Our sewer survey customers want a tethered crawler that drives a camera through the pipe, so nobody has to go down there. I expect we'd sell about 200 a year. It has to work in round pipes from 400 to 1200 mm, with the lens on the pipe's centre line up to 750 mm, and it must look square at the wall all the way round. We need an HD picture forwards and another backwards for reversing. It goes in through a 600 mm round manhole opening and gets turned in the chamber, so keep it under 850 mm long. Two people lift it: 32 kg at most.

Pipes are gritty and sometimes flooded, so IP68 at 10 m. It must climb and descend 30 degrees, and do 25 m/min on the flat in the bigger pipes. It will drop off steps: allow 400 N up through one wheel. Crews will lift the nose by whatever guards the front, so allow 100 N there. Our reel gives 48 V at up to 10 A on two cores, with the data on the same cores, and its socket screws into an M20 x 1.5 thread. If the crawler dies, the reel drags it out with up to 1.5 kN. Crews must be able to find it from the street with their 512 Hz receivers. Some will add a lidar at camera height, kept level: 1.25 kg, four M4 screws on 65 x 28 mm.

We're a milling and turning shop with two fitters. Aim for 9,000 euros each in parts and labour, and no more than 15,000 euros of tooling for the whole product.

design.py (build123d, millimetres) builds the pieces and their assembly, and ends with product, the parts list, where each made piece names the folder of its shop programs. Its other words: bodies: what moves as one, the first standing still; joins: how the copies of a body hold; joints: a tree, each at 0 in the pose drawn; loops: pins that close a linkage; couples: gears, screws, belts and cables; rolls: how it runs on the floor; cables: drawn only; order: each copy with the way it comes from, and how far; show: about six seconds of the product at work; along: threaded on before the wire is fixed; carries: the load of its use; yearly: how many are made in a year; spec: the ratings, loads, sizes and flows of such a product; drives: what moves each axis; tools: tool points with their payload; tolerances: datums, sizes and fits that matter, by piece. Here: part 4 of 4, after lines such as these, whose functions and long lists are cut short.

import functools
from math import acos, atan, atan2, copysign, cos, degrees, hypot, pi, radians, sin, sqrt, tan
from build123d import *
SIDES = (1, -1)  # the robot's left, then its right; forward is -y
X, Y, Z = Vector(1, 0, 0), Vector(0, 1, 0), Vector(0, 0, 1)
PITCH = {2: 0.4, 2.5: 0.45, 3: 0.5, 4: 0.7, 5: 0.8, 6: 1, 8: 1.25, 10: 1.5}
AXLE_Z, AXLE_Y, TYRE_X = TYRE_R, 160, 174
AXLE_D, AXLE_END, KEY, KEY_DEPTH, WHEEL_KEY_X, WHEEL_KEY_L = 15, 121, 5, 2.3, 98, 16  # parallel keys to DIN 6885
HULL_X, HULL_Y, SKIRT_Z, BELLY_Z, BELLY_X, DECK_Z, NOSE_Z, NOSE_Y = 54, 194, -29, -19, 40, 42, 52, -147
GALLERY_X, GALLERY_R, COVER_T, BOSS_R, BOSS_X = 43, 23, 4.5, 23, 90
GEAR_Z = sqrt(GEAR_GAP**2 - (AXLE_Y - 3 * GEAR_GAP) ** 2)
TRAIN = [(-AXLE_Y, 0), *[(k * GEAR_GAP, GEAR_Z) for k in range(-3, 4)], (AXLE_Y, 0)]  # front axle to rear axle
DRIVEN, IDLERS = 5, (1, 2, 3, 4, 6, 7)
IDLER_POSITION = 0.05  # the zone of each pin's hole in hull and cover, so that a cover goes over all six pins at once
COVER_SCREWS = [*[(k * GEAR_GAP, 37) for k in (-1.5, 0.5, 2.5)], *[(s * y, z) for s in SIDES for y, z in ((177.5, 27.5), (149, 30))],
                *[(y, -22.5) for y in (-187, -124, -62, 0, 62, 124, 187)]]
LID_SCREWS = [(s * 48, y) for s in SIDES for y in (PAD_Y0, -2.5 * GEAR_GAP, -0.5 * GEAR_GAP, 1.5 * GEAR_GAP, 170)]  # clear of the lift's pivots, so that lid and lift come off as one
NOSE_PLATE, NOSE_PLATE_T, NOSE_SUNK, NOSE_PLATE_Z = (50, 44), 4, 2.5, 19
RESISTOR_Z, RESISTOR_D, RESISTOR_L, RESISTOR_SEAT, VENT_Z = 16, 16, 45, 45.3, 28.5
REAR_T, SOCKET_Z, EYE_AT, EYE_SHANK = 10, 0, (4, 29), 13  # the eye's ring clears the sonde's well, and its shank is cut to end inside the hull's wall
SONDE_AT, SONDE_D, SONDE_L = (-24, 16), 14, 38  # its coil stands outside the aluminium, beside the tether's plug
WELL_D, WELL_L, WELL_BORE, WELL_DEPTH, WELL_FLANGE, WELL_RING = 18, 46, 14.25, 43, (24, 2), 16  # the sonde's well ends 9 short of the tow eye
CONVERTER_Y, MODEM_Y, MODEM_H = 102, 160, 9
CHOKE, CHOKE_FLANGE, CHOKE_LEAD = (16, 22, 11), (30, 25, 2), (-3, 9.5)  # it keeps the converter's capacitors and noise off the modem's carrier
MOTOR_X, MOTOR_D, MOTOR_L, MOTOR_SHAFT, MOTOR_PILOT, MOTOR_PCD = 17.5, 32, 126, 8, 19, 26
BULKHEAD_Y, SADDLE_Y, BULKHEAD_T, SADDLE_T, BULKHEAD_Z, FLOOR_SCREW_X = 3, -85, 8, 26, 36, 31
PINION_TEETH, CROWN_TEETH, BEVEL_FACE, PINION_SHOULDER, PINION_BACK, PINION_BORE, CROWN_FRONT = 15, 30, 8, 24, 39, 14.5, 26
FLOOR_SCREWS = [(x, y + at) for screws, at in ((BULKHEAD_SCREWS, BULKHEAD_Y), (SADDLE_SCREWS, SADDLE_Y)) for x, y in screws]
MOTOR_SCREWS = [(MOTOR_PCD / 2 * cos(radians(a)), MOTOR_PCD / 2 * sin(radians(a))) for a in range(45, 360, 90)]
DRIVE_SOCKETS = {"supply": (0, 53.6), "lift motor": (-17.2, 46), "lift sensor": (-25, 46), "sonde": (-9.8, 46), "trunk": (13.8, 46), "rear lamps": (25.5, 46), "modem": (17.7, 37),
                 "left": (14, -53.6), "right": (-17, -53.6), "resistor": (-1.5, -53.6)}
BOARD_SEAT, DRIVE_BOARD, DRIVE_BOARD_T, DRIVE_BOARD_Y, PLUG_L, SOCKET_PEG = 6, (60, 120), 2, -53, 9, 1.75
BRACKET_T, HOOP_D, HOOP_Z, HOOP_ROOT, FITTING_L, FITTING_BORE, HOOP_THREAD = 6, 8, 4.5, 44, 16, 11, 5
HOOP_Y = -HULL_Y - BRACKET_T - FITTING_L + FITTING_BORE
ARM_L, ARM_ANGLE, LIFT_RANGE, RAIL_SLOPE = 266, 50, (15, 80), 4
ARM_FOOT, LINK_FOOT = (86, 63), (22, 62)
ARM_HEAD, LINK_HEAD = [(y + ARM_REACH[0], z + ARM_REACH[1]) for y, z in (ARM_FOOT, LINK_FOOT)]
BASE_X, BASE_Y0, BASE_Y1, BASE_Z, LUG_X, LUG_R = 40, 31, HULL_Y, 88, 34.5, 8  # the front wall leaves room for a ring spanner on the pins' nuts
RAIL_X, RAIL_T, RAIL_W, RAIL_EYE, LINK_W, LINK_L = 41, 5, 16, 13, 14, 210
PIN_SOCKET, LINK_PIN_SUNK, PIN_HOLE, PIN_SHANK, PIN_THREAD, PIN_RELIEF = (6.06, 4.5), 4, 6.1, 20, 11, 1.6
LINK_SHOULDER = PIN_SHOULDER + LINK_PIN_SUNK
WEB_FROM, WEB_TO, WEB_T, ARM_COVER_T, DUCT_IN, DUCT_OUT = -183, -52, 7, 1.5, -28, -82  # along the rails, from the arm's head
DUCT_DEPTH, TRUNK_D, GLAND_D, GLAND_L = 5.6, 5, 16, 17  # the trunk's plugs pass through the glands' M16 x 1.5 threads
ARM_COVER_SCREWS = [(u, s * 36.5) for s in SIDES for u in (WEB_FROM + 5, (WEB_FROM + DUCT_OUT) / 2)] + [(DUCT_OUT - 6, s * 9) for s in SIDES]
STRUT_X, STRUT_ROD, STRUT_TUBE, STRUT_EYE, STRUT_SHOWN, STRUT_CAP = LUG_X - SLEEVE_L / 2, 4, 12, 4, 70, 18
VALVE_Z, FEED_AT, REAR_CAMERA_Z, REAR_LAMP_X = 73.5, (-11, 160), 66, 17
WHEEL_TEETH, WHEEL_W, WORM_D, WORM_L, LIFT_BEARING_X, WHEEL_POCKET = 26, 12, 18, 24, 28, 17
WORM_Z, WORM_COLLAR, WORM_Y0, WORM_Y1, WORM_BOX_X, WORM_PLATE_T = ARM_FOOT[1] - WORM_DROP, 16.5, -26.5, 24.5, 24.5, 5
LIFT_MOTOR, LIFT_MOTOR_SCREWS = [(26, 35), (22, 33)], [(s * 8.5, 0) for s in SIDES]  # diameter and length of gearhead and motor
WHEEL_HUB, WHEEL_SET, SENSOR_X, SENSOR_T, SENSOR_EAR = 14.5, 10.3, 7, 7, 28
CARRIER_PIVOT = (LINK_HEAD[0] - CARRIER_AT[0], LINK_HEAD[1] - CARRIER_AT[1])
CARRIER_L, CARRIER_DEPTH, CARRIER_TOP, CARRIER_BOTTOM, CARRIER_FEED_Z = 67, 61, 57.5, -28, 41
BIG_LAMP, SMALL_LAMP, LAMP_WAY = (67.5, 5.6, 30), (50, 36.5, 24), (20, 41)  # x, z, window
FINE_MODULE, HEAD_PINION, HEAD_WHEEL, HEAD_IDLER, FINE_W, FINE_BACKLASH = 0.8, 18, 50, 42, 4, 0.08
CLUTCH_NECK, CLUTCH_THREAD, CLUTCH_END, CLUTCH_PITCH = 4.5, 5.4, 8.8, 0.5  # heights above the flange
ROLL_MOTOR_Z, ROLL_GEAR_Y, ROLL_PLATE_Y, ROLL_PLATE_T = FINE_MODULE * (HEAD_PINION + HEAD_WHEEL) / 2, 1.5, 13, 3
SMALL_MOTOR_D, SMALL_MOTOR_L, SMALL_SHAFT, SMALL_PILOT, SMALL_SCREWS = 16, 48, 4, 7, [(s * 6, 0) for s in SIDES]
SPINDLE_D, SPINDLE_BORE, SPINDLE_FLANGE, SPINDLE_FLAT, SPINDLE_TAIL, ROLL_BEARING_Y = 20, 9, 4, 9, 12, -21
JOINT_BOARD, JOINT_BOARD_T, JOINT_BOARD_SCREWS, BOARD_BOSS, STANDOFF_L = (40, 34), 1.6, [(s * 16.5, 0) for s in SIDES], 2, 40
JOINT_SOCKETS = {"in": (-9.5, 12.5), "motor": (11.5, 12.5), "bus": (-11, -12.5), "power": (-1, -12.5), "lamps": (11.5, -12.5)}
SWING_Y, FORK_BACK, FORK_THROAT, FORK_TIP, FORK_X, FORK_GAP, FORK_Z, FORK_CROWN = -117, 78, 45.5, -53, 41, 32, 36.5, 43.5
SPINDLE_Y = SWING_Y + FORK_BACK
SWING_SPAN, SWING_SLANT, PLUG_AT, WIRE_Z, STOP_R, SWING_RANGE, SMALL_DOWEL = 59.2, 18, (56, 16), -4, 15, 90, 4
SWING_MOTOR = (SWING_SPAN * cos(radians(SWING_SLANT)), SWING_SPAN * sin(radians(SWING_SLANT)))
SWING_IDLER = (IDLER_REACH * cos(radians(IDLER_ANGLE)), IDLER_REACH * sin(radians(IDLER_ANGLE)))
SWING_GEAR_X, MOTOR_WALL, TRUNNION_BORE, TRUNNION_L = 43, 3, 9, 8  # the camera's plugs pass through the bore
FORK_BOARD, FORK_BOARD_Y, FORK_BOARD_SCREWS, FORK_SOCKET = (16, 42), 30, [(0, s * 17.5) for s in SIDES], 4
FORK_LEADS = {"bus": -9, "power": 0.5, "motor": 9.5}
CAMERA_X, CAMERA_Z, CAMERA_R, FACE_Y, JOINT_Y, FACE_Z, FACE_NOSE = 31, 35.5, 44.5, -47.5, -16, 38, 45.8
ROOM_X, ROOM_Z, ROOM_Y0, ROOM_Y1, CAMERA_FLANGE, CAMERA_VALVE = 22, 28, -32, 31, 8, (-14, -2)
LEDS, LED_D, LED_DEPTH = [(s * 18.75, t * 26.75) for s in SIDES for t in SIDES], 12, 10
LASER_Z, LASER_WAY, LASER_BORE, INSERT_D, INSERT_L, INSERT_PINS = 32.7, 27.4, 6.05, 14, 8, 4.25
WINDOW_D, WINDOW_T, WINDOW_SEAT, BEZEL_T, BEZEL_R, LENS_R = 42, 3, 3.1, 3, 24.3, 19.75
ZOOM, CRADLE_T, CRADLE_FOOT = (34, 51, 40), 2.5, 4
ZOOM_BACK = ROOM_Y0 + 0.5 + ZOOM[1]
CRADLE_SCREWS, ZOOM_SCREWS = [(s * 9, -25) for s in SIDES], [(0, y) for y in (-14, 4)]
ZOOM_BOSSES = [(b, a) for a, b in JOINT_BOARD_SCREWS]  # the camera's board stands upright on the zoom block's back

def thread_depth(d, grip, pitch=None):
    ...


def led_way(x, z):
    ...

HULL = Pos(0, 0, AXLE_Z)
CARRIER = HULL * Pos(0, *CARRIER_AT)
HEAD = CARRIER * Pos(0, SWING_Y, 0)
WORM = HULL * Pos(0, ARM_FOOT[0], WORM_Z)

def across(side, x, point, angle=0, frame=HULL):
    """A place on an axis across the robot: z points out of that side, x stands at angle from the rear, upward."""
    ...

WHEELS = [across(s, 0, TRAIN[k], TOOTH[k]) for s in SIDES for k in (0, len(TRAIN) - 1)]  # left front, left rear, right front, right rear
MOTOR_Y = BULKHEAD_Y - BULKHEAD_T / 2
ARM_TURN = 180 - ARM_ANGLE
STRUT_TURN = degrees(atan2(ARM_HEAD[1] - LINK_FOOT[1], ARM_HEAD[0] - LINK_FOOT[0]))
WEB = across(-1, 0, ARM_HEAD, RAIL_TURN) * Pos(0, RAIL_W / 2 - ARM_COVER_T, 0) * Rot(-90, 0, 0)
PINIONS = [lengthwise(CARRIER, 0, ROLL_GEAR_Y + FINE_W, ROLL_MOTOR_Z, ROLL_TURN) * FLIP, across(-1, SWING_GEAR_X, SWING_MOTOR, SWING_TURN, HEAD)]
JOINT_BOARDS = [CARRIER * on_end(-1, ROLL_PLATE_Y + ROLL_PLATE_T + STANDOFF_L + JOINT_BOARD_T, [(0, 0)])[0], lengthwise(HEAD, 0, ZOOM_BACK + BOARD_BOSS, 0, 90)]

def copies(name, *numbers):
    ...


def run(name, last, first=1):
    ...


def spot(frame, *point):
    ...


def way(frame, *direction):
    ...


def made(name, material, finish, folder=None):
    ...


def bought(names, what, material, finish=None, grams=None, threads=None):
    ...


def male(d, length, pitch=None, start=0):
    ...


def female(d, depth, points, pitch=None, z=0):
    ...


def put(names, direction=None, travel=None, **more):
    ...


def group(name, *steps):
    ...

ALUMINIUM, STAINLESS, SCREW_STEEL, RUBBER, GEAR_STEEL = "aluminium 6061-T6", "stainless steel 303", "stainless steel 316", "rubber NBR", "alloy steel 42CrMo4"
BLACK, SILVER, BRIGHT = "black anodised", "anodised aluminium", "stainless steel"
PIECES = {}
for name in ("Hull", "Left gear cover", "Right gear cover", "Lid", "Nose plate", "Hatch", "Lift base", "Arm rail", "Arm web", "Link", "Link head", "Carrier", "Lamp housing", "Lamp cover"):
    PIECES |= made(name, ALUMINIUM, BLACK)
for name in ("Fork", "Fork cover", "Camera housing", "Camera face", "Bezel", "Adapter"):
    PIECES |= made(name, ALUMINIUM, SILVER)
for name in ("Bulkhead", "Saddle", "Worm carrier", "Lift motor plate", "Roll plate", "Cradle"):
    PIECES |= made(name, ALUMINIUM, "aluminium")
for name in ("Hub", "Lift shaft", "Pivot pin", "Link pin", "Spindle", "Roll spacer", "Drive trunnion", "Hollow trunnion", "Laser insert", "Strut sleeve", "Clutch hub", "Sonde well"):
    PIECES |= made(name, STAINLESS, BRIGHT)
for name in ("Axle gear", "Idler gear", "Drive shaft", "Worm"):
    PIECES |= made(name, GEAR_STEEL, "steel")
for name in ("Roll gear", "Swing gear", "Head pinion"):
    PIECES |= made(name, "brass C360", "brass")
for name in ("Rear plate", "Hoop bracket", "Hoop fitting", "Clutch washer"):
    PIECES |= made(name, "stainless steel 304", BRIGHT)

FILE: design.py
for entry in (
    made("Axle", "stainless steel 420", BRIGHT), made("Bevel guard", "PA12", "grey plastic"),
    made("Hoop", "stainless steel 304", "polished stainless steel"),  # ordered cold-drawn, with a yield of 450 MPa or more; no weld softens it
    made("Arm cover", "aluminium 5052-H32", BLACK), made("Arm hub", STAINLESS, "blackened steel"),
    made("Swing idler", "acetal (POM)", "white plastic"), made("Inner tyre", "rubber NR", "black rubber"), made("Lamp gasket", RUBBER, "black rubber"),
    made("Inner rim", "aluminium 5052-H32", BLACK, "rim"), made("Outer rim", "aluminium 5052-H32", SILVER, "rim"),
    made("Drive board", "FR4", "green plastic"), made("Joint board", "FR4", "green plastic"), made("Fork board", "FR4", "green plastic"),
    bought("Tyre", "knobby tyre 64-110 (ETRTO), 230 across, filled with closed-cell foam, for a split rim", "rubber NR", "black rubber", 850),
    bought("Drive motor", "DC motor 32 mm, 24 V 80 W, with planetary gearhead 79:1, with encoder", "steel", "black paint", 560, female(3, 6, MOTOR_SCREWS)),
    bought("Drive motor shaft", "DC motor 32 mm, 24 V 80 W, with planetary gearhead 79:1, with encoder", "steel", grams=11),
    bought("Lift motor", "DC motor 22 mm, 24 V 10 W, with planetary gearhead 26 mm 200:1", "steel", "black paint", 170, female(2.5, 6, LIFT_MOTOR_SCREWS)),
    bought("Lift motor shaft", "DC motor 22 mm, 24 V 10 W, with planetary gearhead 26 mm 200:1", "steel", grams=8),
    bought("Head motor", "DC motor 16 mm, 12 V 2 W, with planetary gearhead 370:1, with encoder", "steel", grams=52, threads=female(2, 4, SMALL_SCREWS)),
    bought("Head motor shaft", "DC motor 16 mm, 12 V 2 W, with planetary gearhead 370:1, with encoder", "steel", grams=2),
    bought("Crown gear", "stock bevel gear, module 1.5, 30 teeth, hardened, bore broached 12 square", GEAR_STEEL, "blackened steel", 60),
    bought("Bevel pinion", "bevel pinion, module 1.5, 15 teeth, hardened, solid, with a blind bore 8 and keyway in its hub, hub ground to 15 k5", GEAR_STEEL, "blackened steel", 32),
    bought("Worm wheel", "throated worm wheel, module 1.5, 26 teeth, for one start, aluminium bronze CuAl10Fe5Ni5, bore 15 F7 with keyway", "phosphor bronze", "bronze", 120,
           [{"male": False, "d": 4, "pitch": PITCH[4], "from": [-14, 0, WHEEL_SET], "to": [-AXLE_D / 2, 0, WHEEL_SET]}]),
    *[bought(f"{name} bearing outer, {name} bearing inner", f"BEARING {size}", "bearing steel 100Cr6", "steel")  # those of the thin 68 series are ordered with clearance C3
      for name, size in (("Axle", 6002), ("Wheel", 6003), ("Pinion", 6002), ("Shaft", 6902), ("Lift", 6802), ("Roll", 6804), ("Cheek", 6802), ("Swing", 6801))],
    *[bought(f"{name} bearing outer, {name} bearing inner", f"angular contact ball bearing {size}, 30 degrees", "bearing steel 100Cr6", "steel")  # face to face, on the worm
      for name, size in (("Thrust", "708 A, 8 x 22 x 7"), ("Worm", "7901 A, 12 x 24 x 6"))],
    *[bought(f"{name} seal", f"radial shaft seal {size} NBR, two opposed lips", RUBBER, "black rubber", grams)
      for name, size, grams in (("Axle", "15 x 26 x 7", 4), ("Lift", "15 x 24 x 5", 3), ("Roll", "22 x 32 x 5", 4), ("Cheek", "15 x 21 x 3", 1), ("Swing", "12 x 19 x 3", 1))],
    *[bought(f"{name} O ring", size, RUBBER, "black rubber") for name, size in (
        ("Nose", "ORING 28x2"), ("Hatch", "ORING 22x2"), ("Rear", "ORING 26x2"), ("Spindle", "ORING 21x1.5"), ("Window", "ORING 37.5x1.5"), ("Trunnion", "ORING 8x1"),
        ("Cheek", "ORING 11x1"), ("Sonde", "ORING 16x2"), ("Gallery", "O-ring 270 x 2 NBR"), ("Lid", "O-ring 244 x 2 NBR"),
        ("Base", "O-ring 140 x 2 NBR"), ("Carrier", "O-ring 75 x 1.5 NBR"), ("Fork", "O-ring 83 x 1.5 NBR"), ("Camera", "O-ring 62 x 1.5 NBR"))],
    *[bought(names, size, SCREW_STEEL, BRIGHT) for names, size in (
        ("Cover screw", "ISO4762 M5x12"), ("Lid screw, Bracket screw", "ISO4762 M5x14"), ("Base screw", "ISO4762 M5x16"), ("Rear screw, Pinch screw", "ISO4762 M5x20"),
        ("Hub screw", "ISO4762 M8x16 precoated with thread lock"),  # to DIN 267-27: it alone holds the wheel on, and the drive reverses
        ("Wheel bolt", "ISO4762 M6x80"), ("Carrier screw, Worm carrier screw", "ISO4762 M4x35"), ("Drive board screw", "ISO4762 M3x6"), ("Sensor screw, Guard screw", "ISO4762 M3x8"),
        ("Drive motor screw, Motor plate screw, Fork cover screw", "ISO4762 M3x10"), ("Camera screw", "ISO4762 M3x14"), ("Modem screw", "ISO4762 M3x16"), ("Converter screw", "ISO4762 M3x18"), ("Roll plate screw", "ISO4762 M3x25"),
        ("Joint board screw", "ISO4762 M2.5x5"), ("Lift motor screw, Cradle screw", "ISO4762 M2.5x8"),
        ("Spindle screw, Arm hub screw", "ISO10642 M3x10"), ("Fitting screw", "ISO10642 M5x16"), ("Shaft screw", "ISO7380 M6x12"), ("Link screw", "ISO7380 M4x10"), ("Arm cover screw", "ISO7380 M3x6"),
        ("Slip ring screw, Zoom screw, Fork board screw", "ISO7045 M2x5"), ("Wheel set screw", "ISO4026 M4x6"),
        ("Pinion set screw", "ISO4026 M2x2"), ("Rim bolt", "ISO4017 M6x14"), ("Pin nut", "ISO7040 M6"), ("Shaft washer", "large washer ISO 7093 6.4 x 18"))],
    bought("Web screw", "ISO10642 M3x10", SCREW_STEEL, "blackened steel"), bought("Rim nut", "ISO7040 M6", SCREW_STEEL, "blackened steel"),
    bought("Floor screw", "socket cap sealing screw M5x14 with an O-ring under its head", SCREW_STEEL, BRIGHT, threads=male(5, 14)),
    *[bought(names, f"countersunk screw with cross recess M{d}x{length}", SCREW_STEEL, BRIGHT, threads=male(d, length, start=0.62 * d))
      for names, d, length in (("Nose screw, Hatch screw", 4, 10), ("Lamp screw", 4, 12), ("Bezel screw, Standoff screw", 2.5, 8), ("Head motor screw", 2, 6))],
    *[bought(name, what, "steel") for name, what in (
        ("Crown clip", "DIN6799 9"), ("Lift key", "parallel key DIN 6885 A 5x5x28"))],
    *[bought(name, f"hardened dowel pin ISO 8734 {size}", "bearing steel 100Cr6", "steel") for name, size in (("Swing idler pin", "4x12"), ("Stop pin", "4x8"))],
    bought("Arm hub dowel", "stainless dowel pin ISO 8734 4x12", "stainless steel 420", BRIGHT),
    bought("Standoff", "hexagon standoff M2.5 x 40, female at both ends", "brass C360", "brass", threads=female(2.5, 8, [(0, 0)], z=8) + female(2.5, 8, [(0, 0)], z=STANDOFF_L)),
    bought("Clutch nut", "thin hexagon nut M6x0.5, 3 high", SCREW_STEEL, BRIGHT, threads=female(6, 3, [(0, 0)], CLUTCH_PITCH, 3)),
    bought("Clutch spring", "disc spring DIN 2093 12 x 6.2 x 0.5", "spring steel", "blackened steel"),
    bought("Idler pin", "hardened and ground pin 8 h6 x 20, 60 HRC", "bearing steel 100Cr6", "steel"),
    *[bought(name, f"parallel key DIN 6885 B {size}, quenched and tempered", GEAR_STEEL, "steel") for name, size in (("Gear key", "5x5x10"), ("Pinion key", "3x3x14"))],
    bought("Wheel key", "parallel key DIN 6885 A 5x5x16", SCREW_STEEL, BRIGHT),
    bought("Spindle nut", "locknut KM4 M20x1", "steel", grams=19, threads=female(SPINDLE_D, 6, [(0, 0)], 1, 6)),
    bought("Idler bearing", "drawn cup needle roller bearing HK 0810, 8 x 12 x 10", "bearing steel 100Cr6", "steel", grams=3),
    bought("Pivot bush", "flanged polymer plain bearing 8 x 10 x 6", "acetal (POM)", "dark grey plastic"),
    bought("Strut bush", "polymer plain bearing 8 x 10 x 4", "acetal (POM)", "dark grey plastic"),
    bought("Thrust washer", "polymer thrust washer 15 x 26 x 0.8", "acetal (POM)", "dark grey plastic"),
    bought("Strut rod", "gas strut 4/12, 80 N, stroke 60, with eyes", SCREW_STEEL, "blackened steel", 20),
    bought("Strut tube", "gas strut 4/12, 80 N, stroke 60, with eyes", SCREW_STEEL, "black paint", 55),
    bought("Lift sensor", "hollow-shaft potentiometer 10 k, bore 15", "PA6", "black plastic", 9), bought("Lift sensor rotor", "hollow-shaft potentiometer 10 k, bore 15", "PA6", "grey plastic", 2),
    bought("Slip ring stator", "capsule slip ring 12.5 mm, 12 ways 2 A, with two pairs for 100BASE-TX", "PA6", "black plastic", 10),
    bought("Slip ring rotor", "capsule slip ring 12.5 mm, 12 ways 2 A, with two pairs for 100BASE-TX", "PA6", "black plastic", 3),
    bought("Converter", "DC-DC converter, half brick, 48 V to 24 V 450 W, with input fuse", "aluminium", grams=130),
    bought("Modem", "power-line modem with a three-port 100BASE-TX Ethernet switch, 24 V 3 W", "aluminium", grams=35),
    bought("Line choke", "potted two-line choke 2 x 4.7 uH 10 A, with leads", "PA6", "black plastic", 15),
    bought("Sonde", "locating sonde 512 Hz 24 V 1 W, potted cartridge 14 x 38", "ABS", "black plastic", 22),
    bought("Brake resistor", "cartridge braking resistor 10 ohm, 16 x 45, set in thermal paste", SCREW_STEEL, BRIGHT, 40),
    bought("Gap pad", "self-adhesive thermal gap pad 46 x 14 x 1.2, 6 W/mK", "silicone", "grey rubber"), bought("Desiccant", "silica gel capsule 18 x 12", "PP", "white plastic", 3),
    bought("Tether socket", "tether socket IP68 M20x1.5 with seal, 2 poles 10 A", SCREW_STEEL, BRIGHT, 70, male(20, 14, 1.5)),
    bought("Tow eye", "eye bolt DIN 580 M10, shank cut to 13", SCREW_STEEL, BRIGHT, 95, male(10, EYE_SHANK)),
    bought("Deck valve", "nitrogen fill valve M16x1.5 with seal", SCREW_STEEL, BRIGHT, 55, male(16, 8, 1.5)),
    bought("Camera valve", "fill valve M10x1 with seal and cap", "aluminium", BLACK, 6, male(10, 6, 1)), bought("Camera valve cap", "fill valve M10x1 with seal and cap", SCREW_STEEL, BRIGHT, 2),
    bought("Purge plug", "slotted screw plug M10x1 with seal", SCREW_STEEL, BRIGHT, 5, male(10, 5, 1)),
    bought("Feed through", "cable gland M16x1.5 IP68 with seal, for a cable of 5", "brass C360", "black paint", 22, male(GLAND_D, 6, 1.5)),
    bought("Slip ring sleeve", "silicone tube 6 x 9 x 6.5", "silicone", "grey rubber"), bought("Arm grommet", "rubber cable sleeve 5 x 6.2 x 10", RUBBER, "black rubber"),
    bought("Trunnion sleeve", "slit silicone cable sleeve 6 x 9 x 19.5", "silicone", "grey rubber"),
    bought("Rear camera", "rear camera 2.1 MP, 100BASE-TX, IP68 M16x1.5 with seal, 24 V 1.5 W", SCREW_STEEL, "blackened steel", 30, male(16, 9, 1.5)),
    bought("Rear lamp", "LED lamp IP68 M10x1 with seal, 12 V 1 W", SCREW_STEEL, BRIGHT, 7, male(10, 9, 1)),
    bought("Big lamp", "LED module with reflector 12 V 5 W", "aluminium", "black paint", 9), bought("Small lamp", "LED module with reflector 12 V 3 W", "aluminium", "black paint", 6),
    bought("Camera LED", "LED module with reflector 12 V 1 W", "aluminium", "black paint", 1), bought("Laser", "red laser module 3.3 V 1 mW with sealed glass front", "brass C360", "dark grey paint", 2),
    bought("Big lamp glass", "toughened glass disc 32 x 2.5", "glass", "clear"), bought("Small lamp glass", "toughened glass disc 26 x 2.5", "glass", "clear"),
    bought("LED glass", "toughened glass disc 12 x 2", "glass", "clear"), bought("Window", "sapphire window 42 x 3", "glass", "clear", 17),
    bought("Demister", "self-limiting PTC demisting foil ring 12 V 1 W", "PET", "black plastic"),
    bought("Zoom module", "zoom camera block 10x, 2.1 MP, H.264 over 100BASE-TX Ethernet, 12 V 4 W", "aluminium", "black paint", 130,
           [{"male": False, "d": 2, "pitch": PITCH[2], "from": [x, y, -ZOOM[2] / 2], "to": [x, y, 4 - ZOOM[2] / 2]} for x, y in ZOOM_SCREWS]
           + [{"male": False, "d": 2.5, "pitch": PITCH[2.5], "from": [x, ZOOM_BACK + BOARD_BOSS, z], "to": [x, ZOOM_BACK + BOARD_BOSS - 5, z]} for x, z in ZOOM_BOSSES]),
):
    PIECES |= entry
PIECES["Spindle"]["threads"] = [{"male": True, "d": SPINDLE_D, "pitch": 1, "from": [0, 0, SPINDLE_TAIL - SPINDLE_Y], "to": [0, 0, FINE_W - SPINDLE_Y]}]
PIECES["Laser insert"]["threads"] = male(INSERT_D, INSERT_L, 1)
PIECES["Camera face"]["threads"] = [{"male": False, "d": INSERT_D, "pitch": 1, "from": [0, FACE_Y, s * LASER_Z], "to": [0, FACE_Y + INSERT_L + 1.6, s * LASER_Z]} for s in SIDES]
PIECES["Link pin"]["threads"] = male(6, LINK_SHOULDER + 9, start=LINK_SHOULDER + PIN_RELIEF)
PIECES["Clutch hub"]["threads"] = [{"male": True, "d": 6, "pitch": CLUTCH_PITCH, "from": [0, 0, CLUTCH_END], "to": [0, 0, CLUTCH_THREAD]}]
PIECES["Clutch spring"]["flexible"] = True
PIECES["Carrier"]["threads"] = [{"male": False, "d": 6, "pitch": 1, "from": [s * x, *CARRIER_PIVOT], "to": [s * (x - thread_depth(6, 9)), *CARRIER_PIVOT]} for s in SIDES for x in [BASE_X + RAIL_T - LINK_PIN_SUNK]]

BODIES, JOINS, JOINTS, COUPLES, LOOPS = {"hull": ["Hull-1"]}, [], [], [], []
HULL_STEPS, GEAR_STEPS, WHEEL_STEPS, LIFT_STEPS = [], [], [], []


def hinge(name, on, moves, frame, point, axis, **more):
    JOINTS.append({"name": name, "type": "hinge", "on": on, "moves": moves, "at": spot(frame, *point), "axis": list(axis), **more})


def join(how, *names):
    """The first copy to each of the others."""
    JOINS.extend([names[0], other, how] for other in names[1:])


def couple(follows, drive, ratio, follower, driver):
    COUPLES.append({"follows": follows, "drive": drive, "ratio": ratio, "between": [follower, driver]})


def rings(name, k):
    return [f"{name} bearing outer-{k}", f"{name} bearing inner-{k}"]


for n, (s, side) in enumerate(zip(SIDES, ("left", "right")), 1):
    out, cover = X * s, f"{side.capitalize()} gear cover-1"
    train = {DRIVEN: (f"{side} drive shaft", f"Axle gear-{4 + n}")}
    BODIES[f"{side} drive shaft"] = [f"Drive shaft-{n}", f"Axle gear-{4 + n}", f"Gear key-{4 + n}", f"Crown gear-{n}", f"Crown clip-{n}", *copies("Shaft bearing inner", n, n + 2)]
    BODIES[f"{side} motor"] = [f"Drive motor shaft-{n}", f"Pinion key-{n}", f"Bevel pinion-{n}", f"Pinion bearing inner-{n}"]
    hinge(f"{side} drive shaft", "hull", f"{side} drive shaft", HULL, (s * HULL_X, *TRAIN[DRIVEN]), X)
    hinge(f"{side} motor", "hull", f"{side} motor", HULL, (s * MOTOR_X, MOTOR_Y, GEAR_Z), Y)
    join("press", f"Drive shaft-{n}", f"Shaft bearing inner-{n + 2}")
    join("press", f"Bevel pinion-{n}", f"Pinion bearing inner-{n}")
    join("snap", f"Crown clip-{n}", f"Drive shaft-{n}")
    join("press", "Hull-1", f"Shaft bearing outer-{n}")
    idlers = range(len(IDLERS) * (n - 1) + 1, len(IDLERS) * n + 1)
    for count, (k, i) in enumerate(zip(IDLERS, idlers), 1):
        train[k] = (f"{side} idler {count}", f"Idler gear-{i}")
        BODIES[train[k][0]] = [f"Idler gear-{i}", f"Idler bearing-{i}"]
        hinge(train[k][0], "hull", train[k][0], HULL, (s * HULL_X, *TRAIN[k]), X)
        join("press", f"Idler gear-{i}", f"Idler bearing-{i}")
        join("press", "Hull-1", f"Idler pin-{i}")
    HULL_STEPS += [put(rings("Shaft", n), out, 25), put(copies("Idler pin", *idlers), out, 25),
                   group(f"{side} shaft", put(f"Drive shaft-{n}"), put([f"Gear key-{4 + n}"], Y, 10), put(f"Axle gear-{4 + n}", -out, 40), put(rings("Shaft", n + 2), out, 15)),
                   put(f"@{side} shaft", out, 45), put(f"Crown gear-{n}", path=[list(-out * 14), list(Z * 70)]), put(f"Crown clip-{n}", Z, 50)]
    for i in idlers:
        GEAR_STEPS += [group(f"idler {i}", put(f"Idler gear-{i}"), put(f"Idler bearing-{i}", out, 15)), put(f"@idler {i}", out, 25)]
    wheels = (2 * n - 1, 2 * n)
    for k, w, end in zip((0, len(TRAIN) - 1), wheels, ("front", "rear")):
        name, four, keyed = f"{side} {end} wheel", range(4 * w - 3, 4 * w + 1), way(WHEELS[w - 1], 1, 0, 0)
        train[k] = (name, f"Axle gear-{w}")
        BODIES[name] = [*[f"{piece}-{w}" for piece in ("Axle", "Axle gear", "Gear key", "Wheel key", "Hub", "Inner tyre", "Hub screw", "Adapter", "Inner rim", "Outer rim", "Tyre")],
                        f"Axle bearing inner-{w}", f"Wheel bearing inner-{w}", *copies("Wheel bolt", *four), *copies("Rim bolt", *four), *copies("Rim nut", *four)]
        hinge(name, "hull", name, HULL, (s * HULL_X, *TRAIN[k]), X)
        join("press", f"Axle-{w}", f"Axle bearing inner-{w}", f"Wheel bearing inner-{w}", f"Wheel key-{w}")
        join("press", cover, f"Axle seal-{w}")
        join("overmould", f"Inner tyre-{w}", f"Hub-{w}")
        join("press", f"Tyre-{w}", f"Inner rim-{w}", f"Outer rim-{w}")
        # Both bearings are pressed on at the bench, by their inner rings; the axle then slides into the hull, and the cover over it
        GEAR_STEPS += [group(f"axle {w}", put(f"Axle-{w}"), put(f"Gear key-{w}", keyed, 10), put(f"Axle gear-{w}", -out, 30), put(rings("Axle", w), -out, 15), put(rings("Wheel", w), out, 60)),
                       put(f"@axle {w}", out, 30)]
        WHEEL_STEPS += [put(f"Wheel key-{w}", keyed, 10), group(f"inner wheel {w}", put(f"Hub-{w}"), put(f"Inner tyre-{w}", out, 35)), put(f"@inner wheel {w}", out, 45), put(f"Hub screw-{w}", out, 20),
                        group(f"outer wheel {w}", put(f"Inner rim-{w}"), put(f"Tyre-{w}", out, 70), put(f"Outer rim-{w}", out, 45), put(copies("Rim bolt", *four), out, 20), put(copies("Rim nut", *four), -out, 15)),
                        put(f"Adapter-{w}", out, 25), put(f"@outer wheel {w}", out, 45), put(copies("Wheel bolt", *four), out, 90)]
    for k in range(1, len(TRAIN)):
        couple(train[k][0], train[k - 1][0], -1, train[k][1], train[k - 1][1])
    couple(f"{side} motor", f"{side} drive shaft", s * CROWN_TEETH / PINION_TEETH, f"Bevel pinion-{n}", f"Crown gear-{n}")
    GEAR_STEPS += [group(f"{side} cover", put(cover), put(f"Gallery O ring-{n}", -out, 10)),
                   put(f"@{side} cover", out, 75), put(run("Cover screw", len(COVER_SCREWS) * n, len(COVER_SCREWS) * (n - 1) + 1), out, 20), put(copies("Axle seal", *wheels), out, 50)]

    BODIES[f"{side} link"] = [f"Link-{n}", f"Link head-{n}", *copies("Link screw", 2 * n - 1, 2 * n), *copies("Pivot bush", n, n + 4)]
    BODIES[f"{side} strut rod"], BODIES[f"{side} strut tube"] = [f"Strut rod-{n}", f"Strut bush-{n}"], [f"Strut tube-{n}", f"Strut bush-{n + 2}"]
    hinge(f"{side} link", "hull", f"{side} link", HULL, (s * RAIL_X, *LINK_FOOT), -X)
    hinge(f"{side} strut foot", "hull", f"{side} strut rod", HULL, (s * STRUT_X, *LINK_FOOT), -X)
    JOINTS.append({"name": f"{side} strut", "type": "slide", "on": f"{side} strut rod", "moves": f"{side} strut tube", "at": spot(HULL, s * STRUT_X, *LINK_FOOT),
                   "axis": [0, cos(radians(STRUT_TURN)), sin(radians(STRUT_TURN))], "range": [-26, 32.8]})
    LOOPS += [{"between": [f"{side} link", "carrier"], "at": spot(HULL, s * (RAIL_X + RAIL_T), *LINK_HEAD), "axis": list(X)},
              {"between": [f"{side} strut tube", "carrier"], "at": spot(HULL, s * STRUT_X, *ARM_HEAD), "axis": list(X)}]
    join("press", f"Strut rod-{n}", f"Strut bush-{n}")
    join("press", f"Strut tube-{n}", f"Strut bush-{n + 2}")
    join("press", f"Link-{n}", f"Pivot bush-{n}")
    join("press", f"Arm rail-{n}", f"Pivot bush-{n + 2}")
    join("press", f"Link head-{n}", f"Pivot bush-{n + 4}")
    join("press", "Lift base-1", f"Lift seal-{n}")
    join("press", "Lift shaft-1", f"Lift bearing inner-{n}")
    join("clamp", f"Arm hub-{n}", "Lift shaft-1")
    for pin in copies("Arm hub dowel", 2 * n - 1, 2 * n):
        join("press", pin, f"Arm hub-{n}", f"Arm rail-{n}")
    join("press", "Lamp housing-1", f"Roll bearing outer-{n}")
    join("glue", "Lamp housing-1", f"Big lamp-{n}", f"Small lamp-{n}")
    join("glue", "Lamp cover-1", f"Big lamp glass-{n}", f"Small lamp glass-{n}")
    join("glue", f"Laser insert-{n}", f"Laser-{n}")
    LIFT_STEPS += [group(f"{side} link", put(f"Link-{n}"), put(f"Pivot bush-{n}", -out, 10), put(f"Link head-{n}", out, 10), put(f"Pivot bush-{n + 4}", -out, 10), put(copies("Link screw", 2 * n - 1, 2 * n), out, 15)),
                   put(f"@{side} link", out, 20), put(f"Link pin-{n}", out, 25),
                   group(f"{side} strut", put([f"Strut rod-{n}", f"Strut tube-{n}"]), put(copies("Strut bush", n, n + 2), out, 10), put(copies("Strut sleeve", n, n + 2), -out, 10)),
                   put(f"@{side} strut", path=[list(-out * 4.5), list(Z * 240)]),
                   put(copies("Pivot pin", n, n + 2), out, 35), *[put(f"Pin nut-{k}", path=[list(-out * 8.6), list(Z * 40)]) for k in (n, n + 2)]]

BODIES["arm"] = ["Lift shaft-1", "Lift key-1", "Worm wheel-1", "Wheel set screw-1", "Lift sensor rotor-1", *run("Lift bearing inner", 2), *run("Arm rail", 2), *run("Shaft washer", 2), *run("Shaft screw", 2),
                 "Arm web-1", *run("Web screw", 6), *run("Arm grommet", 2), "Arm cover-1", *run("Arm cover screw", len(ARM_COVER_SCREWS)), *copies("Pivot bush", 3, 4),
                 *run("Arm hub", 2), *run("Arm hub dowel", 4), *run("Arm hub screw", 2), *run("Pinch screw", 2)]
BODIES["worm"] = ["Worm-1", "Thrust bearing inner-1", "Worm bearing inner-1", "Lift motor shaft-1"]
BODIES["carrier"] = ["Carrier-1", "Carrier O ring-1", "Lamp housing-1", *run("Carrier screw", 4), *run("Lamp gasket", 2), "Lamp cover-1", *run("Lamp screw", 8), "Feed through-2", "Joint board-1", *run("Joint board screw", 2),
                     *[copy for name in ("Big lamp", "Small lamp", "Big lamp glass", "Small lamp glass", "Roll bearing outer", "Roll plate screw", "Slip ring screw", "Head motor screw", "Link pin", "Standoff", "Standoff screw")
                       for copy in run(name, 2)],
                     "Roll seal-1", "Roll plate-1", "Slip ring stator-1", "Head motor-1", *copies("Pivot pin", 3, 4), *copies("Strut sleeve", 3, 4), *copies("Pin nut", 3, 4)]
BODIES["fork"] = ["Fork-1", "Spindle-1", "Spindle O ring-1", *run("Spindle screw", 4), "Roll spacer-1", "Roll gear-1", "Spindle nut-1", "Slip ring rotor-1", *run("Fork cover screw", 12), "Swing idler pin-1", "Head motor-2",
                  *copies("Head motor screw", 3, 4), *[copy for name in ("Roll bearing inner", "Fork cover", "Fork O ring", "Purge plug", "Fork board screw") for copy in run(name, 2)],
                  "Slip ring sleeve-1", "Fork board-1", "Cheek bearing outer-1", "Cheek seal-1", "Swing bearing outer-1", "Swing seal-1"]
BODIES["camera"] = [*[f"{name}-1" for name in ("Camera housing", "Camera O ring", "Camera face", "Camera valve", "Camera valve cap", "Swing gear", "Stop pin", "Drive trunnion", "Hollow trunnion", "Window O ring", "Window",
                                               "Demister", "Bezel", "Cradle", "Zoom module", "Cheek bearing inner", "Cheek O ring", "Swing bearing inner", "Trunnion O ring", "Trunnion sleeve")], "Joint board-2", *copies("Joint board screw", 3, 4),
                    *[copy for name in ("Camera screw", "Bezel screw", "Camera LED", "LED glass") for copy in run(name, 4)],
                    *[copy for name in ("Laser insert", "Laser", "Cradle screw", "Zoom screw") for copy in run(name, 2)]]
CLUTCH_STACK = ("Head pinion", "Clutch washer", "Clutch spring", "Clutch nut")
BODIES["roll pinion"], BODIES["swing pinion"] = [[f"{name}-{n}" for name in ("Head motor shaft", "Clutch hub", "Pinion set screw", *CLUTCH_STACK)] for n in (1, 2)]
BODIES["swing idler"] = ["Swing idler-1"]
hinge("lift", "hull", "arm", HULL, (0, *ARM_FOOT), -X, range=[angle - ARM_ANGLE for angle in LIFT_RANGE])
hinge("worm", "hull", "worm", WORM, (0, 0, 0), Y)
hinge("level", "arm", "carrier", HULL, (0, *ARM_HEAD), X)
hinge("head roll", "carrier", "fork", CARRIER, (0, 0, 0), Y)
hinge("roll pinion", "carrier", "roll pinion", CARRIER, (0, ROLL_GEAR_Y, ROLL_MOTOR_Z), Y)
hinge("swing", "fork", "camera", HEAD, (0, 0, 0), -X, range=[-SWING_RANGE, SWING_RANGE])
hinge("swing idler", "fork", "swing idler", HEAD, (-SWING_GEAR_X, *SWING_IDLER), -X)
hinge("swing pinion", "fork", "swing pinion", HEAD, (-SWING_GEAR_X, *SWING_MOTOR), -X)
couple("worm", "lift", WHEEL_TEETH, "Worm-1", "Worm wheel-1")
couple("roll pinion", "head roll", -HEAD_WHEEL / HEAD_PINION, "Head pinion-1", "Roll gear-1")
couple("swing idler", "swing", -HEAD_WHEEL / HEAD_IDLER, "Swing idler-1", "Swing gear-1")
couple("swing pinion", "swing idler", -HEAD_IDLER / HEAD_PINION, "Head pinion-2", "Swing idler-1")
join("glue", "Saddle-1", "Gap pad-1")
join("glue", "Sonde well-1", "Sonde-1")
join("press", "Lift shaft-1", "Lift key-1")
join("press", "Worm-1", "Thrust bearing inner-1", "Worm bearing inner-1")
join("press", "Worm carrier-1", "Thrust bearing outer-1", "Worm bearing outer-1")
join("press", "Lamp housing-1", "Roll seal-1")
join("press", "Slip ring sleeve-1", "Spindle-1", "Slip ring rotor-1")  # a soft coupling: the rotor floats, and pulls out by hand
join("press", "Fork-1", "Swing idler pin-1", "Cheek bearing outer-1", "Cheek seal-1", "Swing bearing outer-1", "Swing seal-1")
join("press", "Swing gear-1", "Stop pin-1", "Drive trunnion-1")
join("press", "Hollow trunnion-1", "Camera housing-1", "Trunnion sleeve-1")
join("press", "Drive trunnion-1", "Camera housing-1")
join("glue", "Camera face-1", *run("Camera LED", 4), *run("LED glass", 4))
join("glue", "Window-1", "Demister-1")

ARM_UP, ARM_ALONG = way(WEB, 0, 0, 1), way(across(-1, 0, ARM_FOOT, ARM_TURN), 1, 0, 0)
FORK_COVER_STEPS = [[group(f"fork cover {n}", put(f"Fork cover-{n}"), put(f"Fork O ring-{n}", -X * s, 5), put(f"Purge plug-{n}", X * s, 10)),
                     put(f"@fork cover {n}", X * s, 20), put(run("Fork cover screw", 6 * n, 6 * n - 5), X * s, 15)] for n, s in zip((1, 2), SIDES)]
CLUTCH_STEPS = [[put(f"Clutch hub-{n}", out, 15), put(f"Pinion set screw-{n}", way(at, 1, 0, 0), 10), *[put(f"{name}-{n}", out, 12) for name in CLUTCH_STACK]] for n, at, out in zip((1, 2), PINIONS, (-Y, -X))]
ORDER = [  # every screw and nut goes in with threadlocker; the galleries, the bevels, the worm and the clutches are greased before they are closed
    put("Hull-1"), *HULL_STEPS,
    group("motors", put("Bulkhead-1"), *[step for n, s in zip((1, 2), SIDES) for step in (
        group(f"motor {n}", put([f"Drive motor-{n}", f"Drive motor shaft-{n}"]), put(f"Pinion key-{n}", -X * s, 10)), put(f"@motor {n}", -Y, 35), put(run("Drive motor screw", 4 * n, 4 * n - 3), Y, 25),
        group(f"pinion {n}", put(f"Bevel pinion-{n}"), put(rings("Pinion", n), -Y, 18)), put(f"@pinion {n}", Y, 20))],
          put("Saddle-1", -Y, 70)),
    put("@motors", path=[list(-Y * 8), list(Z * 70)]), put(run("Floor screw", len(FLOOR_SCREWS)), -Z, 20), put("Bevel guard-1", Z, 60), put(run("Guard screw", 2), Z, 60), *GEAR_STEPS,
    put("Converter-1", Z, 60), put(run("Converter screw", 4), Z, 60), put("Modem-1", Z, 60), put("Line choke-1", Z, 60), put(run("Modem screw", 2), Z, 60), put("Gap pad-1", Z, 20),
    put("Drive board-1", Z, 20), put(run("Drive board screw", 4), Z, 20),
    put("Brake resistor-1", -Y, 55), put("Nose O ring-1", -Y, 10), put("Nose plate-1", -Y, 10), put(run("Nose screw", 4), -Y, 35),
    put("Desiccant-1", Z, 20), put("Hatch O ring-1", Z, 10), put("Hatch-1", Z, 10), put(run("Hatch screw", 4), Z, 15),
    # The eye goes in first, as its ring sweeps over the places of socket and well; shims under its collar let it tighten with the ring flat
    group("rear plate", put("Rear plate-1"), put("Tow eye-1", Y, 15), put("Tether socket-1", Y, 20), put("Sonde well-1", -Y, 50), put("Sonde-1", -Y, 50)),
    put("Rear O ring-1, Sonde O ring-1", Y, 10), put("@rear plate", Y, 10), put(run("Rear screw", 4), Y, 25),
    group("deck", put("Lift base-1"), put("Worm wheel-1", -Z, 45), put("Lift sensor-1, Lift sensor rotor-1", -Z, 40), put("Sensor screw-1", -Z, 30),
          group("lift shaft", put("Lift shaft-1"), put("Lift key-1", ARM_ALONG, 10)), put("@lift shaft", -X, 105), put("Wheel set screw-1", [-v for v in ARM_ALONG], 30),
          *[step for n, s in zip((1, 2), SIDES) for step in (put(rings("Lift", n), X * s, 25), put(f"Lift seal-{n}", X * s, 20))],
          put("Deck valve-1", -Y, 15), put("Rear camera-1", Y, 30), put(run("Rear lamp", 2), Y, 20), put("Feed through-1", Z, 10),
          group("lid", put("Lid-1"), put("Base O ring-1", Z, 10)), put("@lid", -Z, 30), put(run("Base screw", 4), -Z, 20),
          group("worm unit", put("Worm carrier-1"), put(rings("Thrust", 1), Y, 55), put("Worm-1", Y, 55), put(rings("Worm", 1), Y, 15),
                group("lift motor", put("Lift motor plate-1"), put("Lift motor-1, Lift motor shaft-1", Y, 20), put(run("Lift motor screw", 2), -Y, 15)),
                put("@lift motor", Y, 20), put(run("Motor plate screw", 4), Y, 15)),
          put("@worm unit", -Z, 30), put(run("Worm carrier screw", 4), -Z, 40)),
    put("Lid O ring-1", Z, 10), put("@deck", Z, 40), put(run("Lid screw", len(LID_SCREWS)), Z, 20),
    *[step for n, s in zip((1, 2), SIDES) for step in (
        group(f"rail {n}", put(f"Arm rail-{n}"), put(f"Pivot bush-{n + 2}", -X * s, 10), put(f"Arm hub-{n}", X * s, 10),
              put(f"Arm hub screw-{n}", -X * s, 15), put(copies("Arm hub dowel", 2 * n - 1, 2 * n), -X * s, 15)),
        put(f"Thrust washer-{n}", X * s, 20), put(f"@rail {n}", X * s, 20), put(f"Shaft washer-{n}", X * s, 10), put(f"Shaft screw-{n}", X * s, 15), put(f"Pinch screw-{n}", Z, 40))],
    group("carrier",
          put("Lamp housing-1"), put(rings("Roll", 1), -Y, 20), put("Roll spacer-1", Y, 25), put(rings("Roll", 2), Y, 15), put("Roll seal-1", -Y, 10),
          group("head", put("Fork-1"), put("Spindle O ring-1", Y, 10), put("Spindle-1", Y, 10), put(run("Spindle screw", 4), Y, 15),
                *[step for name, s in zip(("Cheek", "Swing"), SIDES) for step in (put(f"{name} seal-1", X * s, 15), put(rings(name, 1), X * s, 10))],
                put("Fork board-1", X, 10), put(run("Fork board screw", 2), X, 10),
                put("Head motor-2, Head motor shaft-2", X, 100), put(copies("Head motor screw", 3, 4), -X, 10), *CLUTCH_STEPS[1],
                put("Swing idler pin-1", -X, 10),
                group("camera", put("Camera face-1"), put(run("Camera LED", 4), -Y, 15), put(run("LED glass", 4), -Y, 10),
                      *[step for n in (1, 2) for step in (group(f"laser {n}", put(f"Laser insert-{n}"), put(f"Laser-{n}", Y, 12)), put(f"@laser {n}", -Y, 15))],
                      put("Window O ring-1", -Y, 10), group("window", put("Window-1"), put("Demister-1", Y, 5)), put("@window", -Y, 10), put("Bezel-1", -Y, 10), put(run("Bezel screw", 4), -Y, 12),
                      group("zoom", put("Zoom module-1"), put("Cradle-1", -Z, 10), put(run("Zoom screw", 2), -Z, 10)), put("@zoom", Y, 35), put(run("Cradle screw", 2), Y, 25),
                      put("Joint board-2", Y, 10), put(copies("Joint board screw", 3, 4), Y, 10),
                      # All is plugged in with the board in the open; the three leads to the fork are drawn out through the left bore as the empty housing slides on
                      group("camera housing", put("Camera housing-1"), put("Camera valve-1, Camera valve cap-1", -Z, 10), put("Camera O ring-1", -Y, 10)),
                      put("@camera housing", Y, 45), put(run("Camera screw", 4), Y, 50)),
                # Their plugs pass through cheek and hollow trunnion one by one. A shim between camera and far cheek takes the force of the press, so none goes through the balls
                put("@camera", -Y, 110), group("hollow trunnion", put("Hollow trunnion-1"), put("Cheek O ring-1", -X, 6)), put("@hollow trunnion", X, 25), put("Trunnion sleeve-1", X, 25),
                group("swing gear", put("Swing gear-1"), put("Stop pin-1", X, 10), put("Drive trunnion-1", -X, 30), put("Trunnion O ring-1", X, 6)), put("@swing gear", -X, 30), put("Swing idler-1", -X, 15),
                *FORK_COVER_STEPS[1]),
          put(run("Big lamp", 2) + run("Small lamp", 2), -Y, 15),
          group("lamp cover", put("Lamp cover-1"), put(run("Big lamp glass", 2) + run("Small lamp glass", 2), Y, 10)), put(run("Lamp gasket", 2), -Y, 5), put("@lamp cover", -Y, 25), put(run("Lamp screw", 8), -Y, 14),
          put("@head", -Y, 55), put("Roll gear-1", Y, 15), put("Spindle nut-1", Y, 10),
          group("roll drive", put("Roll plate-1"), put("Head motor-1, Head motor shaft-1", Y, 20), put(run("Head motor screw", 2), -Y, 10), *CLUTCH_STEPS[0],
                put("Slip ring stator-1, Slip ring rotor-1", Y, 20), put(run("Slip ring screw", 2), Y, 10), put("Slip ring sleeve-1", -Y, 10), put(run("Standoff", 2), Y, 10), put(run("Standoff screw", 2), -Y, 12)),
          # The slip ring's plug goes down the spindle to the fork board, and only then is the left cover closed
          put("@roll drive", Y, 20), put(run("Roll plate screw", 2), Y, 30), *FORK_COVER_STEPS[0], put("Joint board-1", Y, 10), put(run("Joint board screw", 2), Y, 10),
          # All is plugged in with the board in the open; the trunk is drawn back through its slack gland as the empty carrier slides on
          group("back", put("Carrier-1"), put("Feed through-2", Y, 10), put("Carrier O ring-1", -Y, 5)), put("@back", Y, 65), put(run("Carrier screw", 4), Y, 80)),
    put("@carrier", -Y, 40), *LIFT_STEPS,
    put("Arm web-1", ARM_UP, 20), put(run("Web screw", 3), X, 15), put(run("Web screw", 6, 4), -X, 15), put(run("Arm grommet", 2), ARM_UP, 10), put("Arm cover-1", ARM_UP, 10), put(run("Arm cover screw", len(ARM_COVER_SCREWS)), ARM_UP, 10),
    group("hoop", put("Hoop-1"), put(run("Hoop fitting", 2), Y, 15), put("Hoop bracket-1", Y, 10), put(run("Fitting screw", 2), Y, 15)), put("@hoop", -Y, 35), put(run("Bracket screw", 4), -Y, 20),
    *WHEEL_STEPS,
]


def cable(d, *runs):
    """Each run is a body, a frame and points in it; the corners are bent at 3.5 diameters."""
    stops, through = [(body, (frame * Pos(*p)).position) for body, frame, *points in runs for p in points], []
    legs = [(b - a).normalized() for (_, a), (_, b) in zip(stops, stops[1:])]
    for (body, p), before, after in zip(stops, [legs[0], *legs], [*legs, legs[-1]]):
        reach = 3.5 * d * (after - before).length / (after + before).length
        ends = [(p - before * reach, before), (p + after * reach, after)] if reach > 0.5 else [(p, (before + after).normalized())]
        through += [[body, [round(v, 2) for v in at], [round(v, 3) for v in heading]] for at, heading in ends]
    return {"d": d, "finish": "black rubber", "through": through}

def twin(d, *runs):
    """Two cores side by side."""
    return [cable(d, *[(body, Pos(s * 0.36 * d, 0, s * 0.36 * d) * frame, *points) for body, frame, *points in runs]) for s in SIDES]


def choke_lead(end, out=0):
    """Where a lead leaves the line choke; end 1 is toward the tether."""
    return CHOKE_LEAD[0], MODEM_Y + end * (CHOKE[1] / 2 + out), CHOKE_LEAD[1]


def board_socket(socket, back=0, high=0):
    """A place in the hull, from the middle of a socket on the drive board."""
    a, b = DRIVE_SOCKETS[socket]
    return a, b + DRIVE_BOARD_Y + back, BULKHEAD_Z + DRIVE_BOARD_T + high


def to_drive_board(socket, x, z):
    """From under the worm unit, up the guard's trough and over the bulkhead."""
    low = BULKHEAD_Z + DRIVE_BOARD_T + 3
    return (x, 54, z), (x, 28, low), (x, 9, low + 1), board_socket(socket, 5, 9), board_socket(socket, 0, 7)


def fork_socket(end, lead):
    """The back of a plug on the fork board; end 1 is toward the spindle."""
    return FORK_X + JOINT_BOARD_T + 1.5, FORK_BOARD_Y + end * (FORK_SOCKET + 4.5), FORK_LEADS[lead]


def joint_socket(k, socket, out=6.3):
    """The top of a plug on a joint board."""
    return (JOINT_BOARDS[k] * Pos(*JOINT_SOCKETS[socket], JOINT_BOARD_T + out)).position - (CARRIER, HEAD)[k].position


DUCT_Z, WIRE_X, MOUTH = -DUCT_DEPTH / 2, FORK_X + JOINT_BOARD_T + 1.5, 6.4 + PLUG_L  # from a Micro-Fit socket's middle to the back of its plug
ARCH, LOW_ARCH = 13.4, 10  # how high the camera's thick and thin leads cross its board
ARCH_Y, LOW_ARCH_Y = (ZOOM_BACK + BOARD_BOSS + JOINT_BOARD_T + high for high in (ARCH, LOW_ARCH))
FROM_LAMP_PLUG = (joint_socket(1, "lamps"), joint_socket(1, "lamps", LOW_ARCH))
CABLES = [
    cable(4, ("hull", HULL, (-3, HULL_Y - 4, 6), choke_lead(1, 7), choke_lead(1))),  # 48 V
    cable(4, ("hull", HULL, choke_lead(-1), (-3, CONVERTER_Y + 29, 8))),
    cable(2, ("hull", HULL, (3, HULL_Y - 4, 3.5), (3, MODEM_Y + 19, 3.5))),  # the line's carrier
    cable(4, ("hull", HULL, (0, CONVERTER_Y - 29, 7.5), (0, 54, 7.5), (0, 30, 41.5), board_socket("supply", MOUTH, 3.7), board_socket("supply", 0, 3.7))),
    cable(2.5, ("hull", HULL, (5, MODEM_Y - 16, 6), (8.8, 131, 14.5), *to_drive_board("modem", 8.8, 14.5))),
    cable(2, ("hull", HULL, (-4, 180, WORM_Z - 10.2), (-8.5, 165, 14.5), *to_drive_board("lift motor", -8.5, 14.5))),
    cable(2, ("hull", HULL, (10.5, 100, 55.3), (10.5, 133, 53), (19, 143, 45), (19, 137, 14), (-11.5, 118, 17.5), *to_drive_board("lift sensor", -11.5, 17.5))),
    *[core for s in SIDES for core in twin(0.8, ("hull", HULL, (s * REAR_LAMP_X, BASE_Y1 - 12, REAR_CAMERA_Z), (s * 20, 159, REAR_CAMERA_Z), (s * 22, 154, 12), (12 + s * 0.7, 134, 12), *to_drive_board("rear lamps", 12 + s * 0.7, 12)))],
    cable(2.5, ("hull", HULL, (0, BASE_Y1 - 26, REAR_CAMERA_Z), (0, 150, REAR_CAMERA_Z), (-18, 150, 52), (-18, 150, 22), (-6.5, MODEM_Y - 16, 6))),
    *[cable(3, ("hull", HULL, (s * MOTOR_X, MOTOR_Y - MOTOR_L + 4, GEAR_Z + 8), (s * MOTOR_X, -134, GEAR_Z + 8), (DRIVE_SOCKETS[side][0], -134, 41.7), board_socket(side, -MOUTH, 3.7), board_socket(side, 0, 3.7)))
      for s, side in zip(SIDES, ("left", "right"))],
    *twin(1.5, ("hull", HULL, (0, NOSE_SUNK - HULL_Y + RESISTOR_SEAT, RESISTOR_Z), (0, -132, RESISTOR_Z), (0, -132, 41.7), board_socket("resistor", -MOUTH, 3.7), board_socket("resistor", 0, 3.7))),
    cable(2, ("hull", HULL, (SONDE_AT[0], HULL_Y + WELL_DEPTH - SONDE_L, SONDE_AT[1]), (SONDE_AT[0], 172, SONDE_AT[1]), (-5.5, 128, 13), *to_drive_board("sonde", -5.5, 13))),
    cable(2.5, ("hull", HULL, (*FEED_AT, BASE_Z - 6), (*FEED_AT, 73), (-19, 138, 71), (-19, 138, 15), (-8, 110, 15), (5, 80, 17.5), *to_drive_board("trunk", 5, 17.5))),
    # The trunk hangs free for 185 below the arm's duct, where the lowest position takes 165, and for 90 above it; it bends no tighter than 3 diameters in the lift's range
    cable(TRUNK_D, ("hull", HULL, (*FEED_AT, BASE_Z - 5), (*FEED_AT, BASE_Z + GLAND_L + 5), (-5, 157, 153), (-12, 121, 153)),
          ("arm", WEB, (WEB_FROM - 42, DUCT_IN - 8, DUCT_Z), (WEB_FROM - 4, DUCT_IN, DUCT_Z), (WEB_FROM + 30, DUCT_IN, DUCT_Z), (DUCT_OUT - 30, 0, DUCT_Z), (DUCT_OUT + 8, 0, DUCT_Z)),
          ("carrier", CARRIER, (0, 131, CARRIER_FEED_Z), (0, CARRIER_DEPTH + 1, CARRIER_FEED_Z))),
    cable(2.5, ("carrier", CARRIER, (0, CARRIER_DEPTH, CARRIER_FEED_Z), (0, 52, CARRIER_FEED_Z), (-14, 34, 39), joint_socket(0, "in", 21), joint_socket(0, "in"))),
    cable(1.5, ("carrier", CARRIER, (7, 55, ROLL_MOTOR_Z), (14, 50, 28), (14, 39, 27), joint_socket(0, "motor", 17), joint_socket(0, "motor"))),
    *[cable(d, ("carrier", CARRIER, (x, ROLL_PLATE_Y + ROLL_PLATE_T + 18, -3), (x, 38, -3), joint_socket(0, lead, 10.5), joint_socket(0, lead))) for d, x, lead in ((2, -3, "bus"), (1.5, 0, "power"))],
    *[core for s in SIDES for core in twin(1.2, ("carrier", CARRIER, joint_socket(0, "lamps"), joint_socket(0, "lamps", 23 + 2 * s), (s * 22, 27, -8), (s * 22, 25, 20), (s * LAMP_WAY[0], 25, LAMP_WAY[1]),
                                                 (s * LAMP_WAY[0], -9, LAMP_WAY[1]), (s * 39.1, -9, 38.1)))],
    *[core for s in SIDES for core in twin(1.2, ("carrier", CARRIER, (s * 55.4, -9, 26.9), (s * 60.6, -9, 17.8)))],  # from the small lamp on to the big one
    *[cable(d, ("fork", CARRIER, (0, ROLL_PLATE_Y + ROLL_PLATE_T - 11, z)), ("fork", HEAD, (0, SWING_MOTOR[0], z - 1), (WIRE_X, SWING_MOTOR[0], out), fork_socket(1, lead)))
      for d, z, out, lead in ((2, -1, -7, "bus"), (1.5, 1, 0, "power"))],
    cable(1.5, ("fork", HEAD, (SMALL_MOTOR_L + MOTOR_WALL - FORK_X, *SWING_MOTOR), (20, *SWING_MOTOR), (30, SWING_MOTOR[0], 3), (WIRE_X, SWING_MOTOR[0], 3), fork_socket(1, "motor"))),
    *[cable(d, ("fork", HEAD, fork_socket(-1, lead), (WIRE_X + 2, 11, 1.5 * z)),
            ("camera", HEAD, (WIRE_X + 2.5, y, z), (19.5, y, z), (19.5, ARCH_Y, z), joint_socket(1, lead, ARCH), joint_socket(1, lead)))
      for d, y, z, lead in ((2, 0, -1.5, "bus"), (1.5, -1.3, 0.3, "power"), (1.5, 0, 1.5, "motor"))],
    cable(2, ("camera", HEAD, joint_socket(1, "in"), joint_socket(1, "in", ARCH), (-19.5, ARCH_Y, -6), (-19.5, 15, -6), (-ZOOM[0] / 2, 10, -6))),  # to the zoom block
    *[core for x, z in (led_way(*p) for p in LEDS) for core in twin(0.8, ("camera", HEAD, *FROM_LAMP_PLUG, (copysign(19, x), LOW_ARCH_Y, copysign(2, z)), (x, 22, z), (x, FACE_Y + LED_DEPTH, z)))],
    *[core for s in SIDES for core in twin(0.5, ("camera", HEAD, *FROM_LAMP_PLUG, (0, LOW_ARCH_Y, s * 12), (0, 23, s * 26.5), (0, ROOM_Y0 + 4, s * 26.5), (0, ROOM_Y0 - 2.5, s * LASER_WAY),
                                                 (0, FACE_Y + 11, s * (LASER_Z - 2.5))))],
    *twin(0.2, ("camera", HEAD, *FROM_LAMP_PLUG, (18, LOW_ARCH_Y, -6), (18, ROOM_Y0 + 0.25, -6), (15.7, ROOM_Y0 + 0.25, -5.7), (15.7, FACE_Y + WINDOW_T + 0.3, -5.7))),  # flat
]

product = {
    "name": "Pipe inspection crawler with camera",
    "yearly": 200,
    "pieces": PIECES,
    "bodies": BODIES,
    "joins": JOINS,
    "joints": JOINTS,
    "loops": LOOPS,
    "couples": COUPLES,
    # Each wheel motor turns both wheels of its side. Its 0.114 N m through 158:1 at 66 % (gearhead 0.75, bevels 0.96, spur gears on needles 0.92) give 11.9 N m at 42 rpm;
    #   a slope of 37 degrees asks 10 N m a side. The controller allows 17 N m (5.6 A), at which the tyres spin. The train drives back, so the reel can pull a dead crawler out.
    # Each head axis has a slip clutch just above its peak, so a hand or a root turns the head without harm.
    # No axis has a brake. The lift stands by its worm's 4.8 degrees of lead, with the 200:1 gearhead and the shorted motor behind it.
    "drives": [
        {"joint": "left front wheel", "by": ["Drive motor-1", "Drive motor shaft-1"], "rated": 11.5, "peak": 17, "speed": 254, "brake": False},
        {"joint": "right front wheel", "by": ["Drive motor-2", "Drive motor shaft-2"], "rated": 11.5, "peak": 17, "speed": 254, "brake": False},
        {"joint": "lift", "by": ["Lift motor-1", "Lift motor shaft-1"], "rated": 18, "peak": 24, "speed": 5, "brake": False},
        {"joint": "head roll", "by": ["Head motor-1", "Head motor shaft-1"], "rated": 0.7, "peak": 1, "speed": 36, "brake": False},
        {"joint": "swing", "by": ["Head motor-2", "Head motor shaft-2"], "rated": 0.5, "peak": 0.9, "speed": 36, "brake": False},
    ],
    "tools": [{"on": "Carrier-1", "at": spot(CARRIER, 0, CARRIER_L / 2, CARRIER_TOP), "payload_kg": 1.25}, {"on": "Window-1", "at": spot(HEAD, 0, FACE_Y, 0), "payload_kg": 0}],
    "rolls": {"along": [0, -1, 0], "wheels": [[f"{side} {end} wheel", f"Tyre-{2 * n + k + 1}"] for n, side in enumerate(("left", "right")) for k, end in enumerate(("front", "rear"))]},
    # Rails: 48 V 10 A from the reel, whose stop button cuts it, through the tether socket to the modem's line input, and through the line choke to the converter (18.7 A out);
    #   24 V through a 15 A fuse on the drive board, 13.3 A with every drive at its peak; from that 12 V 3.5 A, which the controller can switch off, and 3.3 V 1 A; on each joint board 3.3 V.
    # Drive board: two DRV8873 bridges (10 A) for the wheel motors (3.9 A, peak 5.6 A), whose cables also carry the encoders; a chopper that puts the 10 ohm brake resistor
    #   across the rail above 26 V (68 W; running down 37 degrees returns 50); a DRV8871 (3.6 A) for the lift motor (limited to 0.43 A); the lift's potentiometer on an analogue input;
    #   MOSFETs for the sonde (24 V) and the rear lamps (12 V), each fused; the modem's cable (24 V fused 0.5 A, two Ethernet ports); the trunk (12 V fused 3 A, CAN, Ethernet).
    # Data: all Ethernet is 100BASE-TX, on two pairs. The modem's switch has a port for the rear camera, which it also feeds, one that passes through all boards to the zoom module,
    #   and one for the W5500 on the drive board, whose controller is the gateway: it takes the commands, and passes the head's on by CAN.
    # The trunk, with its two glands on it, runs through the lift's arm to the carrier's joint board: a DRV8871 for the roll motor (limited to 0.21 A) with its encoder, two MOSFETs for the four lamps (1.4 A).
    # It goes on (1 A at most, fused 1.5 A, on two contacts a pole) through the slip ring, the fork board and the hollow trunnion to the camera's joint board: the same bridge for the swing motor and its encoder,
    #   the zoom module, and MOSFETs for LEDs, lasers and demister. Each of the three has a pressure sensor that watches its housing for leaks, and an inclinometer:
    #   the camera's gives the head's roll against gravity, and so its zero; the swing finds its zero by running on at its stop, where the clutch slips.
    "cables": CABLES,
    "carries": [{"on": ["Tow eye-1"], "newtons": 1500, "way": [0, 1, 0]}],
    "tolerances": {name: {"features": [{"at": [x, *TRAIN[k]], "position": IDLER_POSITION} for x in places for k in IDLERS]}
                   for name, places in (("Hull", [s * (GALLERY_X - 2) for s in SIDES]), ("Left gear cover", [2]), ("Right gear cover", [-2]))},
    "order": ORDER,
    "show": [{"move": {"lift": -33}, "seconds": 1}, {"light": True, "move": {"roll": 400}, "seconds": 1.5}, {"move": {"lift": 25}, "seconds": 1.2}, {"move": {"swing": 85}, "seconds": 0.8},
             {"move": {"head roll": 360}, "seconds": 2}, {"move": {"swing": 0, "lift": 0}, "seconds": 1}],
    "spec": {
        "grams": 25000,
        "size": [761, 413, 391], "volts": 48, "watts": 350, "ip": 68,
        "loads": [{"in": "Hull-1", "bar": 1},  # 10 m of water from outside; the charge inside is 0.5 bar
                  {"on": "Hoop-1", "newtons": 100, "way": [0, 0, 1], "at": spot(HULL, 0, HOOP_Y - 270, HOOP_Z)},  # lifting the nose
                  {"on": "Tyre-1", "newtons": 400, "way": [0, 0, 1], "at": [TYRE_X, -AXLE_Y, 0]},  # dropping off a step in the pipe
                  {"joint": "left front wheel", "newton_metres": 17}, {"joint": "lift", "newton_metres": 24}],
    },
}
